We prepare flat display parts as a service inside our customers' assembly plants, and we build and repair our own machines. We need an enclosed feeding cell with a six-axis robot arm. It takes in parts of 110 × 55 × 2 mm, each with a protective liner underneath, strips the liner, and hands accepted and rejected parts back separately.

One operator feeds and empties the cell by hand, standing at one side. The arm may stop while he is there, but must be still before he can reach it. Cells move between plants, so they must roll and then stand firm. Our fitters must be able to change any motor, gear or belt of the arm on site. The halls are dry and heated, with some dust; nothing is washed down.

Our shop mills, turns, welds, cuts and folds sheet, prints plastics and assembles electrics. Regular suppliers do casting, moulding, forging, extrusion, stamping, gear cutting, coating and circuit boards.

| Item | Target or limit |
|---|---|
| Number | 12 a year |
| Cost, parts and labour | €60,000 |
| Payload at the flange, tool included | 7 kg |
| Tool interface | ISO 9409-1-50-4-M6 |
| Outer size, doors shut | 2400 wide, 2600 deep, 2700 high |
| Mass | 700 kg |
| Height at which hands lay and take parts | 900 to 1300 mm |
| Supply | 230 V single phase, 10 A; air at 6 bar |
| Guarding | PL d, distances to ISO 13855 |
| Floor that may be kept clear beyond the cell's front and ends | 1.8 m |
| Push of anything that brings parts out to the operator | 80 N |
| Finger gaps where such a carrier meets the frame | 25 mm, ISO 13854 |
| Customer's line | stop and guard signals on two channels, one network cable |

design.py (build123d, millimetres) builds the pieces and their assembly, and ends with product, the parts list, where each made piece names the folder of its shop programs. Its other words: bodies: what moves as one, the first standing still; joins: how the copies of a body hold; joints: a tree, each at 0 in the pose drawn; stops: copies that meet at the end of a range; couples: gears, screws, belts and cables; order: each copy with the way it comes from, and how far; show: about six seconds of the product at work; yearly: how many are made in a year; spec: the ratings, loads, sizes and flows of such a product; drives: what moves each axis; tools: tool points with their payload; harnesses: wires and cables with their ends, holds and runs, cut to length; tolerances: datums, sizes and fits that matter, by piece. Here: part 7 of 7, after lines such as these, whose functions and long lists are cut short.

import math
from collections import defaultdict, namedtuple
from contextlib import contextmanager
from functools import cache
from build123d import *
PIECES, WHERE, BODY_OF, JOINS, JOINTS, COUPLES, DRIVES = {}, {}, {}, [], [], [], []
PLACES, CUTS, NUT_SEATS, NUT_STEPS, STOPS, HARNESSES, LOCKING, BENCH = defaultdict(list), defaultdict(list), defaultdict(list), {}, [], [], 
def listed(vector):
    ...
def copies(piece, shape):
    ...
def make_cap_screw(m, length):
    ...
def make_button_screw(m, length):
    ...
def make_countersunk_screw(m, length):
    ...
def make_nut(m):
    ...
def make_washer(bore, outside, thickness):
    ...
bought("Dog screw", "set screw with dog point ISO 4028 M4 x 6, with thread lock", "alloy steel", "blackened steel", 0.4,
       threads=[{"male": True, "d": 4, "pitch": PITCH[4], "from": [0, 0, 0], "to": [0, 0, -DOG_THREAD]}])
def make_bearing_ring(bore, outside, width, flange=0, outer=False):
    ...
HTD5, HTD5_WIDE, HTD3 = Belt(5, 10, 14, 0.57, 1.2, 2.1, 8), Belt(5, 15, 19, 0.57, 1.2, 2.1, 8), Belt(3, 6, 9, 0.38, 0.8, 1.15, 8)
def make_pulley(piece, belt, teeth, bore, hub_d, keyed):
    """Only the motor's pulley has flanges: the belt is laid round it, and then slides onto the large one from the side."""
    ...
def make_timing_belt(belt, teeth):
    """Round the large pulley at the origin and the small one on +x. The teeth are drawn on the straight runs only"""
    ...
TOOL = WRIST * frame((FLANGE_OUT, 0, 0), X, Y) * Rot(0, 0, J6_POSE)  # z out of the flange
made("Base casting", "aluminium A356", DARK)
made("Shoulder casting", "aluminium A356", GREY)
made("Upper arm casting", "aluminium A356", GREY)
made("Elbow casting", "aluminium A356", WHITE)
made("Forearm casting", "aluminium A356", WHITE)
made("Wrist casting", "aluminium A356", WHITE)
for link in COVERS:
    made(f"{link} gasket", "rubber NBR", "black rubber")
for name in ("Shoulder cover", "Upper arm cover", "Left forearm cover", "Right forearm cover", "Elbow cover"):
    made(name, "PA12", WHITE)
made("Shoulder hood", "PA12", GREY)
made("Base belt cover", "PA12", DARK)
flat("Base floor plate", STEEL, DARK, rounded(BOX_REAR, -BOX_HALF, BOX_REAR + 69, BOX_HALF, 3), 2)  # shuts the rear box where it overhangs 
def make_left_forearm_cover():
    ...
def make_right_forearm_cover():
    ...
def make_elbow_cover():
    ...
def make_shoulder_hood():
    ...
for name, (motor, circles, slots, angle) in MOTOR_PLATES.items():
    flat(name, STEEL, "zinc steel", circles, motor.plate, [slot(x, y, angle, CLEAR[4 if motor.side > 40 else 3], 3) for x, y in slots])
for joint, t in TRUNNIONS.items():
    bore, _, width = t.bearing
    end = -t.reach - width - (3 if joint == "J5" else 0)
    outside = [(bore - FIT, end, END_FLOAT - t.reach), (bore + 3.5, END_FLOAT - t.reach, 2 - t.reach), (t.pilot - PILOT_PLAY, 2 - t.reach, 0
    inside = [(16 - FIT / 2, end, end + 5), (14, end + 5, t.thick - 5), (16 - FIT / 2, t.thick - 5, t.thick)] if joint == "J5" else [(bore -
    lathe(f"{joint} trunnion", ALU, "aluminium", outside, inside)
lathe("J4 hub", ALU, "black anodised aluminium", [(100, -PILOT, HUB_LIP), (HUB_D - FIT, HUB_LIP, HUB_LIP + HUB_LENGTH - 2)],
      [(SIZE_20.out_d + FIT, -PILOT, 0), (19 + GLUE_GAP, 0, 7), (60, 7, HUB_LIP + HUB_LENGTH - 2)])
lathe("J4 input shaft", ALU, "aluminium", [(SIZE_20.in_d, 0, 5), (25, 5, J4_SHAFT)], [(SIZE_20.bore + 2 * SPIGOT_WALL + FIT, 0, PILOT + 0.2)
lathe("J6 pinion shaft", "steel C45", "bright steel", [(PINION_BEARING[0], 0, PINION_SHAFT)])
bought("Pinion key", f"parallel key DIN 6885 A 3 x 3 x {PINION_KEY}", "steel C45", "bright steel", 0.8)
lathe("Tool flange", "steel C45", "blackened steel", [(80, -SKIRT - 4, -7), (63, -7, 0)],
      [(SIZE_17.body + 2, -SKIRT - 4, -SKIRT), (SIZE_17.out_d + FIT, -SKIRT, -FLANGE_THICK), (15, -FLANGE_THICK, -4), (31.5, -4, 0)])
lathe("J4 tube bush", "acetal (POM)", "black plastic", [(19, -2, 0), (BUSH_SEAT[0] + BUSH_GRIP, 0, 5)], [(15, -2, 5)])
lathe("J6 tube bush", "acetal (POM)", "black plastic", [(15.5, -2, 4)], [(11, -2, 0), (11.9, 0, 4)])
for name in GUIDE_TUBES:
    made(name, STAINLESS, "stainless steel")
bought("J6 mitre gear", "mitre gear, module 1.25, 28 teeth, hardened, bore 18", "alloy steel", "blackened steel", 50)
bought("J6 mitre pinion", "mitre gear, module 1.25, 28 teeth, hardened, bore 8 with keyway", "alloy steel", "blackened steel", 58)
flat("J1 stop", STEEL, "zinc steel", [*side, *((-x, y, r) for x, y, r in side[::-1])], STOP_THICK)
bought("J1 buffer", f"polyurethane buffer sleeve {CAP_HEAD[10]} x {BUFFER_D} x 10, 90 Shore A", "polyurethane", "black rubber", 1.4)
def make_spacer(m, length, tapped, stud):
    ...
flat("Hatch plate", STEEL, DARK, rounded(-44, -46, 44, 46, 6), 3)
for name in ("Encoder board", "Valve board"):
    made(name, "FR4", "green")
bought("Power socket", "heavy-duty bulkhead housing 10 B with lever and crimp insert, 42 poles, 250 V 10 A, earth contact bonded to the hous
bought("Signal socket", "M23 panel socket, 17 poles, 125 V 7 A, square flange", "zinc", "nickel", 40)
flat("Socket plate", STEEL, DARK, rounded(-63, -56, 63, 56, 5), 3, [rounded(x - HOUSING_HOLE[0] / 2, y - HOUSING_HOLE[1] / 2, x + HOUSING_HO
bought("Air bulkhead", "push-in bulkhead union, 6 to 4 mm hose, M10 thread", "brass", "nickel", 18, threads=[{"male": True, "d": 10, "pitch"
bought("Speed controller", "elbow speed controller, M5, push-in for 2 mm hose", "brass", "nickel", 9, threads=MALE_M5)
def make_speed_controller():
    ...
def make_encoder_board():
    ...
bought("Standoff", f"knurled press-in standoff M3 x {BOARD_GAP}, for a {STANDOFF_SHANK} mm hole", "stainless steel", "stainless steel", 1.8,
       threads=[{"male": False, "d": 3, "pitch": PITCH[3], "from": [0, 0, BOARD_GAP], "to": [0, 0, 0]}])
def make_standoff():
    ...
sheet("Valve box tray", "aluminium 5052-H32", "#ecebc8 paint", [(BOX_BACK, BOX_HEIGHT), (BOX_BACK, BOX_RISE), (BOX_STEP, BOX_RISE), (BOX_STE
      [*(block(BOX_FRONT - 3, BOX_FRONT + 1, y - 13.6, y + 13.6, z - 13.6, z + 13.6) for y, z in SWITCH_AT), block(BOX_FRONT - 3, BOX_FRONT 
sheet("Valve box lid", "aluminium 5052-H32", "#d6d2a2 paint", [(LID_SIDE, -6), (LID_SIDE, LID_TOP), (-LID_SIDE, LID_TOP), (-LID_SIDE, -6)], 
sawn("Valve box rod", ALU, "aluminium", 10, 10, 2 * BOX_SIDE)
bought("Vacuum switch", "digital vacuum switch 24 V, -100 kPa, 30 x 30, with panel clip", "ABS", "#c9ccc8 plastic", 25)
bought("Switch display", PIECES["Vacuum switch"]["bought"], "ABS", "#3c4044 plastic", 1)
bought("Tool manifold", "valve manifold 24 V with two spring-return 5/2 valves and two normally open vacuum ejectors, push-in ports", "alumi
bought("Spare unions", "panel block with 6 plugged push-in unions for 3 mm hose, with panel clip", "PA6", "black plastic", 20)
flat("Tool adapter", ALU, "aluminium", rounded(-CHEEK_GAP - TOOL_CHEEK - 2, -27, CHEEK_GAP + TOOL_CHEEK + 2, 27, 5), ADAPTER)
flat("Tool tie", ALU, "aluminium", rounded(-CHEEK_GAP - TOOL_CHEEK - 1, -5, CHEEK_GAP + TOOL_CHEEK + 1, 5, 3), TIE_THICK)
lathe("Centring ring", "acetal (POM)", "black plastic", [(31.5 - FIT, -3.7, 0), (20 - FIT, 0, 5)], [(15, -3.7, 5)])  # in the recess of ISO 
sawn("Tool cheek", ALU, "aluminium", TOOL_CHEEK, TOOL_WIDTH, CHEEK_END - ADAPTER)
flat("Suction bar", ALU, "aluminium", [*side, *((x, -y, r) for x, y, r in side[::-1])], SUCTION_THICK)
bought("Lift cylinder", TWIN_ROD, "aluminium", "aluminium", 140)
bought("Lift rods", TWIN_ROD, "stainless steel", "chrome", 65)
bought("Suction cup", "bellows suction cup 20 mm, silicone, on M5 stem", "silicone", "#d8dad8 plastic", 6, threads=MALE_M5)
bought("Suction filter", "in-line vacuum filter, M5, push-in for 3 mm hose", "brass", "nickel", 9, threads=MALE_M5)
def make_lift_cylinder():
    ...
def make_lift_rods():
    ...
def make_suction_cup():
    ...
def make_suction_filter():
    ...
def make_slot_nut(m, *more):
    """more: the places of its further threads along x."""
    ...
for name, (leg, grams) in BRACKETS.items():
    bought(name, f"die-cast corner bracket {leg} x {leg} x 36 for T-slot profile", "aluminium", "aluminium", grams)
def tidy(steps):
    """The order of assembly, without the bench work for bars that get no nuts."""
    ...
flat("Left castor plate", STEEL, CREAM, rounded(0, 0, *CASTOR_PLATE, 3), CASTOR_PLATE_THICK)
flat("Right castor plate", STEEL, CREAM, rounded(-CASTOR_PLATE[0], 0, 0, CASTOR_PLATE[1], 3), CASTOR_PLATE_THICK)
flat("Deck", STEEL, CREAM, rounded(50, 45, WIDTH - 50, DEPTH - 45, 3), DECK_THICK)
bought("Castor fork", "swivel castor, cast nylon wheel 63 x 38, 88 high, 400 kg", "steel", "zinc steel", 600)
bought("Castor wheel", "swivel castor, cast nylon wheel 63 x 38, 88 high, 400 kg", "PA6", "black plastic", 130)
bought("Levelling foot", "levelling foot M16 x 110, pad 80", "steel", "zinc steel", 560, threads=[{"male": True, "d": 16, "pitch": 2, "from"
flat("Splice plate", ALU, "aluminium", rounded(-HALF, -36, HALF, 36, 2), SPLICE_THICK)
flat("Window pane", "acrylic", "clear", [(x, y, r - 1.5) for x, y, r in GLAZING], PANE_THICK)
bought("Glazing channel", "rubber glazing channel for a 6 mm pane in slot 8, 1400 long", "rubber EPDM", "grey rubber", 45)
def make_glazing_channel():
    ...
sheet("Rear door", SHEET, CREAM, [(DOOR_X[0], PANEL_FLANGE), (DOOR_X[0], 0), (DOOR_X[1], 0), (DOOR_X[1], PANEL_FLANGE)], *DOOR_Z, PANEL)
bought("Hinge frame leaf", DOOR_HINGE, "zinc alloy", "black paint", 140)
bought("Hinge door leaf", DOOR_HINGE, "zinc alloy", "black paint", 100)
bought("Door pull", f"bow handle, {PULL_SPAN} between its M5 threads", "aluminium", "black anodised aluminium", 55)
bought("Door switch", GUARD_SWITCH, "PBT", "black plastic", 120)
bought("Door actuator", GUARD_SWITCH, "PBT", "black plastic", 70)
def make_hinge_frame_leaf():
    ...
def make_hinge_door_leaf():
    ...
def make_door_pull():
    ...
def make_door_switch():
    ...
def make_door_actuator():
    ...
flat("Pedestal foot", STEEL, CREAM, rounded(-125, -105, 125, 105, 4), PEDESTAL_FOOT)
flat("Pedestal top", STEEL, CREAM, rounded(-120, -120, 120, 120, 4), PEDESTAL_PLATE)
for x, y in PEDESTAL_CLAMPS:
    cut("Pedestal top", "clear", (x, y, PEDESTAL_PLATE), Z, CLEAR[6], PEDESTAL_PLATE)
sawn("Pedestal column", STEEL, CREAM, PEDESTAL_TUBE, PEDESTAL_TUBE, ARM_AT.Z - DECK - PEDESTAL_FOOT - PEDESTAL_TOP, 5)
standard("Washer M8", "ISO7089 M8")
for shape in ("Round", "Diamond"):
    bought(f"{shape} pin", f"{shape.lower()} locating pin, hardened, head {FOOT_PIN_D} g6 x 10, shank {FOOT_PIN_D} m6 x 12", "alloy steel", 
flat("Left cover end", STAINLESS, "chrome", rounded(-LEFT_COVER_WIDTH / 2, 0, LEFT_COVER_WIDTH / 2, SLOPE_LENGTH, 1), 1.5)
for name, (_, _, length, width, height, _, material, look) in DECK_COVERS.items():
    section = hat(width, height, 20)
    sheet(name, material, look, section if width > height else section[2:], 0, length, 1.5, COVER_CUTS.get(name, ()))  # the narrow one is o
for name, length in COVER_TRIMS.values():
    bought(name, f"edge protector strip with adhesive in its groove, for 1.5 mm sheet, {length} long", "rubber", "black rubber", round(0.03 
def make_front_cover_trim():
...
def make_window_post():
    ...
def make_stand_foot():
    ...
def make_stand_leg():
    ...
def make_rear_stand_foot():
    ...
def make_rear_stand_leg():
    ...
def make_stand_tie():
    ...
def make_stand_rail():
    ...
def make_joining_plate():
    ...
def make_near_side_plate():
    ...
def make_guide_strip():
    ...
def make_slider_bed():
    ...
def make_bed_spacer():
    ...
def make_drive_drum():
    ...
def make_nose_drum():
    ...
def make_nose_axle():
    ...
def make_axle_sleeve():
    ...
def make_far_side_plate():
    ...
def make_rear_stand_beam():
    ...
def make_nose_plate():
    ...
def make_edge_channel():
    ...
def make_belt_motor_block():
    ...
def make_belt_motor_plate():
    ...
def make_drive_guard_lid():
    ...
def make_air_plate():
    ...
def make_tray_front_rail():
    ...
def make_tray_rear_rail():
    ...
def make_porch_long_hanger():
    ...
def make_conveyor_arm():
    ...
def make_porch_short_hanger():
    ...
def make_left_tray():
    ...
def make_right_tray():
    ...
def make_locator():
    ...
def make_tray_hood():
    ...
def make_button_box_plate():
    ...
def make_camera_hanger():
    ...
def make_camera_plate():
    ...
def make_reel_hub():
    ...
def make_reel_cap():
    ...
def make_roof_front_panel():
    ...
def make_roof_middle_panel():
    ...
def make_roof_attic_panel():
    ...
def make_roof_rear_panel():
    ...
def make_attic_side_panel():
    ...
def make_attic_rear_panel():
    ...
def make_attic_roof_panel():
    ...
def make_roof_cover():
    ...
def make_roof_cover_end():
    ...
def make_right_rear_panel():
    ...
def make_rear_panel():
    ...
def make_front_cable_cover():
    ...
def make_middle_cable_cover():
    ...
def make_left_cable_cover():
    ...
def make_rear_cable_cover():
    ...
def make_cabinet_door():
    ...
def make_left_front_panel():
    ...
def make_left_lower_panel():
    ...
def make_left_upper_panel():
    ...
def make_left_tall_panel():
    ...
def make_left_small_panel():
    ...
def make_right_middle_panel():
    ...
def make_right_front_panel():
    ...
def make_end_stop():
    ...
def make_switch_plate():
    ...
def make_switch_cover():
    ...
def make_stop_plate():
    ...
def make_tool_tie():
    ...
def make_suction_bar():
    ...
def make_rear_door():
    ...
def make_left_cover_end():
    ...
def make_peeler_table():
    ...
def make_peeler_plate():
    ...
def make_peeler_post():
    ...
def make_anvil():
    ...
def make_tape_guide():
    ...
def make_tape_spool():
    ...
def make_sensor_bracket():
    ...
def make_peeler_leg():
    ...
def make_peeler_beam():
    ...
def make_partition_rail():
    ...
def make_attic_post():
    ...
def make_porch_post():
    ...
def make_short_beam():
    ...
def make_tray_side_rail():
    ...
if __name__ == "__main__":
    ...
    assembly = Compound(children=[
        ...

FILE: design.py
        *copies("Countersunk screw M4x20 with thread lock", make_countersunk_screw(4, 20)),  # Countersunk screw M4x20 with thread lock
        *copies("Cap screw M6x20 with thread lock", make_cap_screw(6, 20)),  # Cap screw M6x20 with thread lock
        *copies("Lift cylinder", make_lift_cylinder()),  # Lift cylinder
        *copies("Lift rods", make_lift_rods()),  # Lift rods
        *copies("Suction cup", make_suction_cup()),  # Suction cup
        *copies("Speed controller", make_speed_controller()),  # Speed controller
        *copies("Hatch plate", make_hatch_plate()),  # Hatch plate
        *copies("Encoder board", make_encoder_board()),  # Encoder board
        *copies("Shoulder hood", make_shoulder_hood()),  # Shoulder hood
        *copies("Shoulder gasket", make_shoulder_gasket()),  # Shoulder gasket
        *copies("Shoulder cover", make_shoulder_cover()),  # Shoulder cover
        *copies("Upper arm gasket", make_upper_arm_gasket()),  # Upper arm gasket
        *copies("Upper arm cover", make_upper_arm_cover()),  # Upper arm cover
        *copies("Forearm gasket", make_forearm_gasket()),  # Forearm gasket
        *copies("Elbow cover", make_elbow_cover()),  # Elbow cover
        *copies("Valve box lid", make_valve_box_lid()),  # Valve box lid
        *copies("Cap screw M10x30", make_cap_screw(10, 30)),  # Cap screw M10x30
        *copies("Cabinet body", make_cabinet_body()),  # Cabinet body
        *copies("Cabinet side", make_cabinet_side()),  # Cabinet side
        *copies("Snap bush", make_snap_bush()),  # Snap bush
        *copies("Weld nut", make_weld_nut()),  # Weld nut
        *copies("Mounting rail", make_mounting_rail()),  # Mounting rail
        *copies("Mains terminals", make_rail_unit("Mains terminals")),  # Mains terminals
        *copies("Main breaker", make_rail_unit("Main breaker")),  # Main breaker
        *copies("Distribution block", make_rail_unit("Distribution block")),  # Distribution block
        *copies("Belt inverter", make_rail_unit("Belt inverter")),  # Belt inverter
        *copies("Power supply", make_rail_unit("Power supply")),  # Power supply
        *copies("Safety controller", make_rail_unit("Safety controller")),  # Safety controller
        *copies("Logic controller", make_rail_unit("Logic controller")),  # Logic controller
        *copies("Tie post M4x80", make_spacer(4, 80, tapped=False, stud=False)),  # Tie post M4x80
        *copies("Tie post M4x65", make_spacer(4, 65, tapped=False, stud=False)),  # Tie post M4x65
        *copies("Earth lock washer M5", make_washer(5.3, 10, 0.6)),  # Earth lock washer M5
        *copies("Nut M5", make_nut(5)),  # Nut M5
        *copies("Button screw M6x8", make_button_screw(6, 8)),  # Button screw M6x8
        *copies("Slot nut M6", make_slot_nut(6)),  # Slot nut M6
        *copies("Riser foot", make_riser_foot()),  # Riser foot
        *copies("Cable riser", make_cable_riser()),  # Cable riser
        *copies("Edge trim", make_edge_trim()),  # Edge trim
        *copies("Left front rail", make_left_front_rail()),  # Left front rail
        *copies("Left middle rail", make_left_middle_rail()),  # Left middle rail
        *copies("Left rear rail", make_left_rear_rail()),  # Left rear rail
        *copies("Right rail", make_right_rail()),  # Right rail
        *copies("Roof front rail", make_roof_front_rail()),  # Roof front rail
        *copies("Roof rear rail", make_roof_rear_rail()),  # Roof rear rail
        *copies("Roof left rail", make_roof_left_rail()),  # Roof left rail
        *copies("Roof right rail", make_roof_right_rail()),  # Roof right rail
        *copies("Roof camera rail", make_roof_camera_rail()),  # Roof camera rail
        *copies("Roof attic rail", make_roof_attic_rail()),  # Roof attic rail
        *copies("Roof partition rail", make_roof_partition_rail()),  # Roof partition rail
        *copies("Reel post", make_reel_post()),  # Reel post
        *copies("Partition lower panel", make_partition_lower_panel()),  # Partition lower panel
        *copies("Slot nut M5", make_slot_nut(5)),  # Slot nut M5
        *copies("Partition upper panel", make_partition_upper_panel()),  # Partition upper panel
        *copies("Attic cross rail", make_attic_cross_rail()),  # Attic cross rail
        *copies("Attic side rail", make_attic_side_rail()),  # Attic side rail
        *copies("Porch bottom rail", make_porch_bottom_rail()),  # Porch bottom rail
        *copies("Porch top rail", make_porch_top_rail()),  # Porch top rail
        *copies("Porch middle rail", make_porch_middle_rail()),  # Porch middle rail
        *copies("Porch head rail", make_porch_head_rail()),  # Porch head rail
        *copies("Window rail", make_window_rail()),  # Window rail
        *copies("Window pane", make_window_pane()),  # Window pane
        *copies("Glazing channel", make_glazing_channel()),  # Glazing channel
        *copies("Window post", make_window_post()),  # Window post
        *copies("Stand foot", make_stand_foot()),  # Stand foot
        *copies("Stand leg", make_stand_leg()),  # Stand leg
        *copies("Countersunk screw M8x30", make_countersunk_screw(8, 30)),  # Countersunk screw M8x30
        *copies("Rear stand foot", make_rear_stand_foot()),  # Rear stand foot
        *copies("Rear stand leg", make_rear_stand_leg()),  # Rear stand leg
        *copies("Stand tie", make_stand_tie()),  # Stand tie
        *copies("Stand rail", make_stand_rail()),  # Stand rail
        *copies("Joining plate", make_joining_plate()),  # Joining plate
        *copies("Near side plate", make_near_side_plate()),  # Near side plate
        *copies("Bearing 15x28 inner ring", make_bearing_ring(15, 28, 7, 1.5, outer=False)),  # Bearing 15x28 inner ring
        *copies("Bearing 15x28 outer ring", make_bearing_ring(15, 28, 7, 1.5, outer=True)),  # Bearing 15x28 outer ring
        *copies("Guide strip", make_guide_strip()),  # Guide strip
        *copies("Countersunk screw M5x16", make_countersunk_screw(5, 16)),  # Countersunk screw M5x16
        *copies("Slider bed", make_slider_bed()),  # Slider bed
        *copies("Bed spacer", make_bed_spacer()),  # Bed spacer
        *copies("Countersunk screw M6x20", make_countersunk_screw(6, 20)),  # Countersunk screw M6x20
        *copies("Drive drum", make_drive_drum()),  # Drive drum
        *copies("Drive shaft", make_drive_shaft()),  # Drive shaft
        *copies("Nose drum", make_nose_drum()),  # Nose drum
        *copies("Bearing 20x47 inner ring", make_bearing_ring(20, 47, 14, outer=False)),  # Bearing 20x47 inner ring
        *copies("Bearing 20x47 outer ring", make_bearing_ring(20, 47, 14, outer=True)),  # Bearing 20x47 outer ring
        *copies("Nose axle", make_nose_axle()),  # Nose axle
        *copies("Axle sleeve", make_axle_sleeve()),  # Axle sleeve
        *copies("Conveyor belt", make_conveyor_belt()),  # Conveyor belt
        *copies("Far side plate", make_far_side_plate()),  # Far side plate
        *copies("Cap screw M5x80 with thread lock", make_cap_screw(5, 80)),  # Cap screw M5x80 with thread lock
        *copies("Cap screw M5x90 with thread lock", make_cap_screw(5, 90)),  # Cap screw M5x90 with thread lock
        *copies("Rear stand beam", make_rear_stand_beam()),  # Rear stand beam
        *copies("Nose plate", make_nose_plate()),  # Nose plate
        *copies("End stop", make_end_stop()),  # End stop
        *copies("Edge channel", make_edge_channel()),  # Edge channel

        *copies("Drive guard", make_drive_guard()),  # Drive guard
        *copies("Drive key", make_drive_key()),  # Drive key
        *copies("Drum pulley", make_pulley("Drum pulley", HTD5_WIDE, 40, 15, 30, keyed=True)),  # Drum pulley
        *copies("Belt motor block", make_belt_motor_block()),  # Belt motor block
        *copies("Gear head", make_gear_head()),  # Gear head
        *copies("Gear motor body", make_gear_motor_body()),  # Gear motor body
        *copies("Gear motor shaft", make_gear_motor_shaft()),  # Gear motor shaft
        *copies("Belt motor plate", make_belt_motor_plate()),  # Belt motor plate
        *copies("Gear motor pulley", make_pulley("Gear motor pulley", HTD5_WIDE, 32, 14, 30, keyed=True)),  # Gear motor pulley
        *copies("Drum timing belt", make_timing_belt(HTD5_WIDE, DRIVE_TEETH)),  # Drum timing belt
        *copies("Drive guard lid", make_drive_guard_lid()),  # Drive guard lid
        *copies("Air plate", make_air_plate()),  # Air plate
        *copies("Air service unit", make_air_service_unit()),  # Air service unit
        *copies("Tray manifold", make_tray_manifold()),  # Tray manifold
        *copies("Tray front rail", make_tray_front_rail()),  # Tray front rail
        *copies("Tray rear rail", make_tray_rear_rail()),  # Tray rear rail
        *copies("Porch long hanger", make_porch_long_hanger()),  # Porch long hanger
        *copies("Conveyor arm", make_conveyor_arm()),  # Conveyor arm
        *copies("Porch short hanger", make_porch_short_hanger()),  # Porch short hanger
        *copies("Left tray", make_left_tray()),  # Left tray
        *copies("Rodless cylinder", make_rodless_cylinder()),  # Rodless cylinder
        *copies("Cylinder slider", make_cylinder_slider()),  # Cylinder slider
        *copies("Floating bracket", make_floating_bracket()),  # Floating bracket
        *copies("Bush block", make_bush_block()),  # Bush block
        *copies("Tray shaft", make_tray_shaft()),  # Tray shaft
        *copies("Stop collar", make_stop_collar()),  # Stop collar
        *copies("Shaft support", make_shaft_support()),  # Shaft support
        *copies("Button screw M5x16", make_button_screw(5, 16)),  # Button screw M5x16
        *copies("Right tray", make_right_tray()),  # Right tray
        *copies("Locator", make_locator()),  # Locator
        *copies("Countersunk screw M4x14", make_countersunk_screw(4, 14)),  # Countersunk screw M4x14
        *copies("Tray hood", make_tray_hood()),  # Tray hood
        *copies("Button box plate", make_button_box_plate()),  # Button box plate
        *copies("Button box", make_button_box()),  # Button box
        *copies("Button bezel", make_button_bezel()),  # Button bezel
        *copies("Button", make_button()),  # Button
        *copies("Camera hanger", make_camera_hanger()),  # Camera hanger
        *copies("Camera plate", make_camera_plate()),  # Camera plate
        *copies("Camera", make_camera()),  # Camera
        *copies("Nose sensor", make_nose_sensor()),  # Nose sensor
        *copies("Cable clip", make_cable_clip()),  # Cable clip
        *copies("Reel hub", make_reel_hub()),  # Reel hub
        *copies("Reel cap", make_reel_cap()),  # Reel cap
        *copies("Roof front panel", make_roof_front_panel()),  # Roof front panel
        *copies("Roof middle panel", make_roof_middle_panel()),  # Roof middle panel
        *copies("Roof attic panel", make_roof_attic_panel()),  # Roof attic panel
        *copies("Roof rear panel", make_roof_rear_panel()),  # Roof rear panel
        *copies("Attic side panel", make_attic_side_panel()),  # Attic side panel
        *copies("Attic rear panel", make_attic_rear_panel()),  # Attic rear panel
        *copies("Attic roof panel", make_attic_roof_panel()),  # Attic roof panel
        *copies("Robot controller", make_robot_controller()),  # Robot controller
        *copies("Roof cover", make_roof_cover()),  # Roof cover
        *copies("Roof cover end", make_roof_cover_end()),  # Roof cover end
        *copies("Tower base", make_tower_base()),  # Tower base
        *copies("Tower green", make_tower_tier("Tower green")),  # Tower green
        *copies("Tower amber", make_tower_tier("Tower amber")),  # Tower amber
        *copies("Tower red", make_tower_tier("Tower red")),  # Tower red
        *copies("Corner duct", make_duct("Corner duct")),  # Corner duct
        *copies("Partition duct", make_duct("Partition duct")),  # Partition duct
        *copies("Left duct", make_duct("Left duct")),  # Left duct
        *copies("Roof duct", make_duct("Roof duct")),  # Roof duct
        *copies("Front duct", make_duct("Front duct")),  # Front duct
        *copies("Switch plate", make_switch_plate()),  # Switch plate
        *copies("Main switch", make_main_switch()),  # Main switch
        *copies("Main switch handle", make_main_switch_handle()),  # Main switch handle
        *copies("Switch cover", make_switch_cover()),  # Switch cover
        *copies("Right rear panel", make_right_rear_panel()),  # Right rear panel
        *copies("Rear panel", make_rear_panel()),  # Rear panel
        *copies("Tie mount", make_tie_mount()),  # Tie mount
        *copies("Stop plate", make_stop_plate()),  # Stop plate
        *copies("Operator stop box", make_operator_stop_box()),  # Operator stop box
        *copies("Operator stop button", make_operator_stop_button()),  # Operator stop button
        *copies("Reset button", make_reset_button()),  # Reset button
        *copies("Stop box", make_stop_box()),  # Stop box
        *copies("Stop button", make_stop_button()),  # Stop button
        *copies("Front cable cover", make_front_cable_cover()),  # Front cable cover
        *copies("Front cover trim", make_front_cover_trim()),  # Front cover trim
        *copies("Middle cable cover", make_middle_cable_cover()),  # Middle cable cover
        *copies("Middle cover trim", make_middle_cover_trim()),  # Middle cover trim
        *copies("Left cable cover", make_left_cable_cover()),  # Left cable cover
        *copies("Rear cable cover", make_rear_cable_cover()),  # Rear cable cover
        *copies("Corner duct lid", make_duct_lid("Corner duct")),  # Corner duct lid
        *copies("Partition duct lid", make_duct_lid("Partition duct")),  # Partition duct lid
        *copies("Left duct lid", make_duct_lid("Left duct")),  # Left duct lid
        *copies("Roof duct lid", make_duct_lid("Roof duct")),  # Roof duct lid

        *copies("Front duct lid", make_duct_lid("Front duct")),  # Front duct lid
        *copies("Cabinet door", make_cabinet_door()),  # Cabinet door
        *copies("Earth tab", make_earth_tab()),  # Earth tab
        *copies("Left front panel", make_left_front_panel()),  # Left front panel
        *copies("Left lower panel", make_left_lower_panel()),  # Left lower panel
        *copies("Left upper panel", make_left_upper_panel()),  # Left upper panel
        *copies("Left tall panel", make_left_tall_panel()),  # Left tall panel
        *copies("Left small panel", make_left_small_panel()),  # Left small panel
        *copies("Right middle panel", make_right_middle_panel()),  # Right middle panel
        *copies("Right front panel", make_right_front_panel()),  # Right front panel
        *copies("Left forearm cover", make_left_forearm_cover()),  # Left forearm cover
        *copies("Right forearm cover", make_right_forearm_cover()),  # Right forearm cover
        *copies("Tool tie", make_tool_tie()),  # Tool tie
        *copies("Suction bar", make_suction_bar()),  # Suction bar
        *copies("Suction filter", make_suction_filter()),  # Suction filter
        *copies("Slot nut M8 with 3 threads over 100", make_slot_nut(8, 50, 100)),  # Slot nut M8 with 3 threads over 100
        *copies("Slot nut M5 with 2 threads over 36", make_slot_nut(5, 36)),  # Slot nut M5 with 2 threads over 36
        *copies("Slot nut M6 with 2 threads over 40", make_slot_nut(6, 40)),  # Slot nut M6 with 2 threads over 40
        *copies("Rear door", make_rear_door()),  # Rear door
        *copies("Hinge frame leaf", make_hinge_frame_leaf()),  # Hinge frame leaf
        *copies("Hinge door leaf", make_hinge_door_leaf()),  # Hinge door leaf
        *copies("Door pull", make_door_pull()),  # Door pull
        *copies("Door switch", make_door_switch()),  # Door switch
        *copies("Door actuator", make_door_actuator()),  # Door actuator
        *copies("Left cover end", make_left_cover_end()),  # Left cover end
        *copies("Peeler table", make_peeler_table()),  # Peeler table
        *copies("Peeler plate", make_peeler_plate()),  # Peeler plate
        *copies("Peeler post", make_peeler_post()),  # Peeler post
        *copies("Anvil", make_anvil()),  # Anvil
        *copies("Tape guide", make_tape_guide()),  # Tape guide
        *copies("Tape spool", make_tape_spool()),  # Tape spool
        *copies("Wave washer M8", make_washer(8.4, 16, 0.5)),  # Wave washer M8
        *copies("Reel axle", make_reel_axle()),  # Reel axle
        *copies("Peeling tape", make_peeling_tape()),  # Peeling tape
        *copies("Spool motor", make_spool_motor()),  # Spool motor
        *copies("Spool motor shaft", make_spool_motor_shaft()),  # Spool motor shaft
        *copies("Tape driver", make_tape_driver()),  # Tape driver
        *copies("Sensor bracket", make_sensor_bracket()),  # Sensor bracket
        *copies("Tray sensor", make_tray_sensor()),  # Tray sensor
        *copies("Sensor hood", make_sensor_hood()),  # Sensor hood
        *copies("Sensor amplifier", make_sensor_amplifier()),  # Sensor amplifier
        *copies("Amplifier lid", make_amplifier_lid()),  # Amplifier lid
        *copies("Teach pendant", make_teach_pendant()),  # Teach pendant
        *copies("Vision computer", make_vision_computer()),  # Vision computer
        *copies("Filter fan", make_filter_fan()),  # Filter fan
        *copies("Peeler leg", make_peeler_leg()),  # Peeler leg
        *copies("Peeler beam", make_peeler_beam()),  # Peeler beam
        *copies("Cap screw M6x45 with thread lock", make_cap_screw(6, 45)),  # Cap screw M6x45 with thread lock
        *copies("Partition rail", make_partition_rail()),  # Partition rail
        *copies("Attic post", make_attic_post()),  # Attic post
        *copies("Porch post", make_porch_post()),  # Porch post
        *copies("Short beam", make_short_beam()),  # Short beam
        *copies("Tray side rail", make_tray_side_rail()),  # Tray side rail
        *copies("Standoff", make_standoff()),  # Standoff
        *copies("Slot tie holder", make_slot_tie_holder()),  # Slot tie holder
        *copies("Button screw M4x10", make_button_screw(4, 10)),  # Button screw M4x10
        *copies("Safety scanner", make_safety_scanner()),  # Safety scanner
        *copies("Deck bush", make_deck_bush()),  # Deck bush
    ])

BODIES = {"cell": []}
for copy, body in BODY_OF.items():
    BODIES.setdefault(body, []).append(copy)
product = {
    "name": "Robot feeding cell", "yearly": 12, "pieces": PIECES, "bodies": BODIES, "joins": JOINS, "joints": JOINTS, "stops": STOPS, "couples": COUPLES, "drives": DRIVES,
    "order": with_detours(tidy(BENCH[0])), "harnesses": HARNESSES, "tools": [{"on": "Tool flange-1", "at": listed(TOOL.position), "payload_kg": 7}],
    "show": [{"move": move, "seconds": seconds} for move, seconds in SHOW],
    "tolerances": TOLERANCES, "spec": {"grams": 620000, "volts": 230, "flows": SUCTION},
}
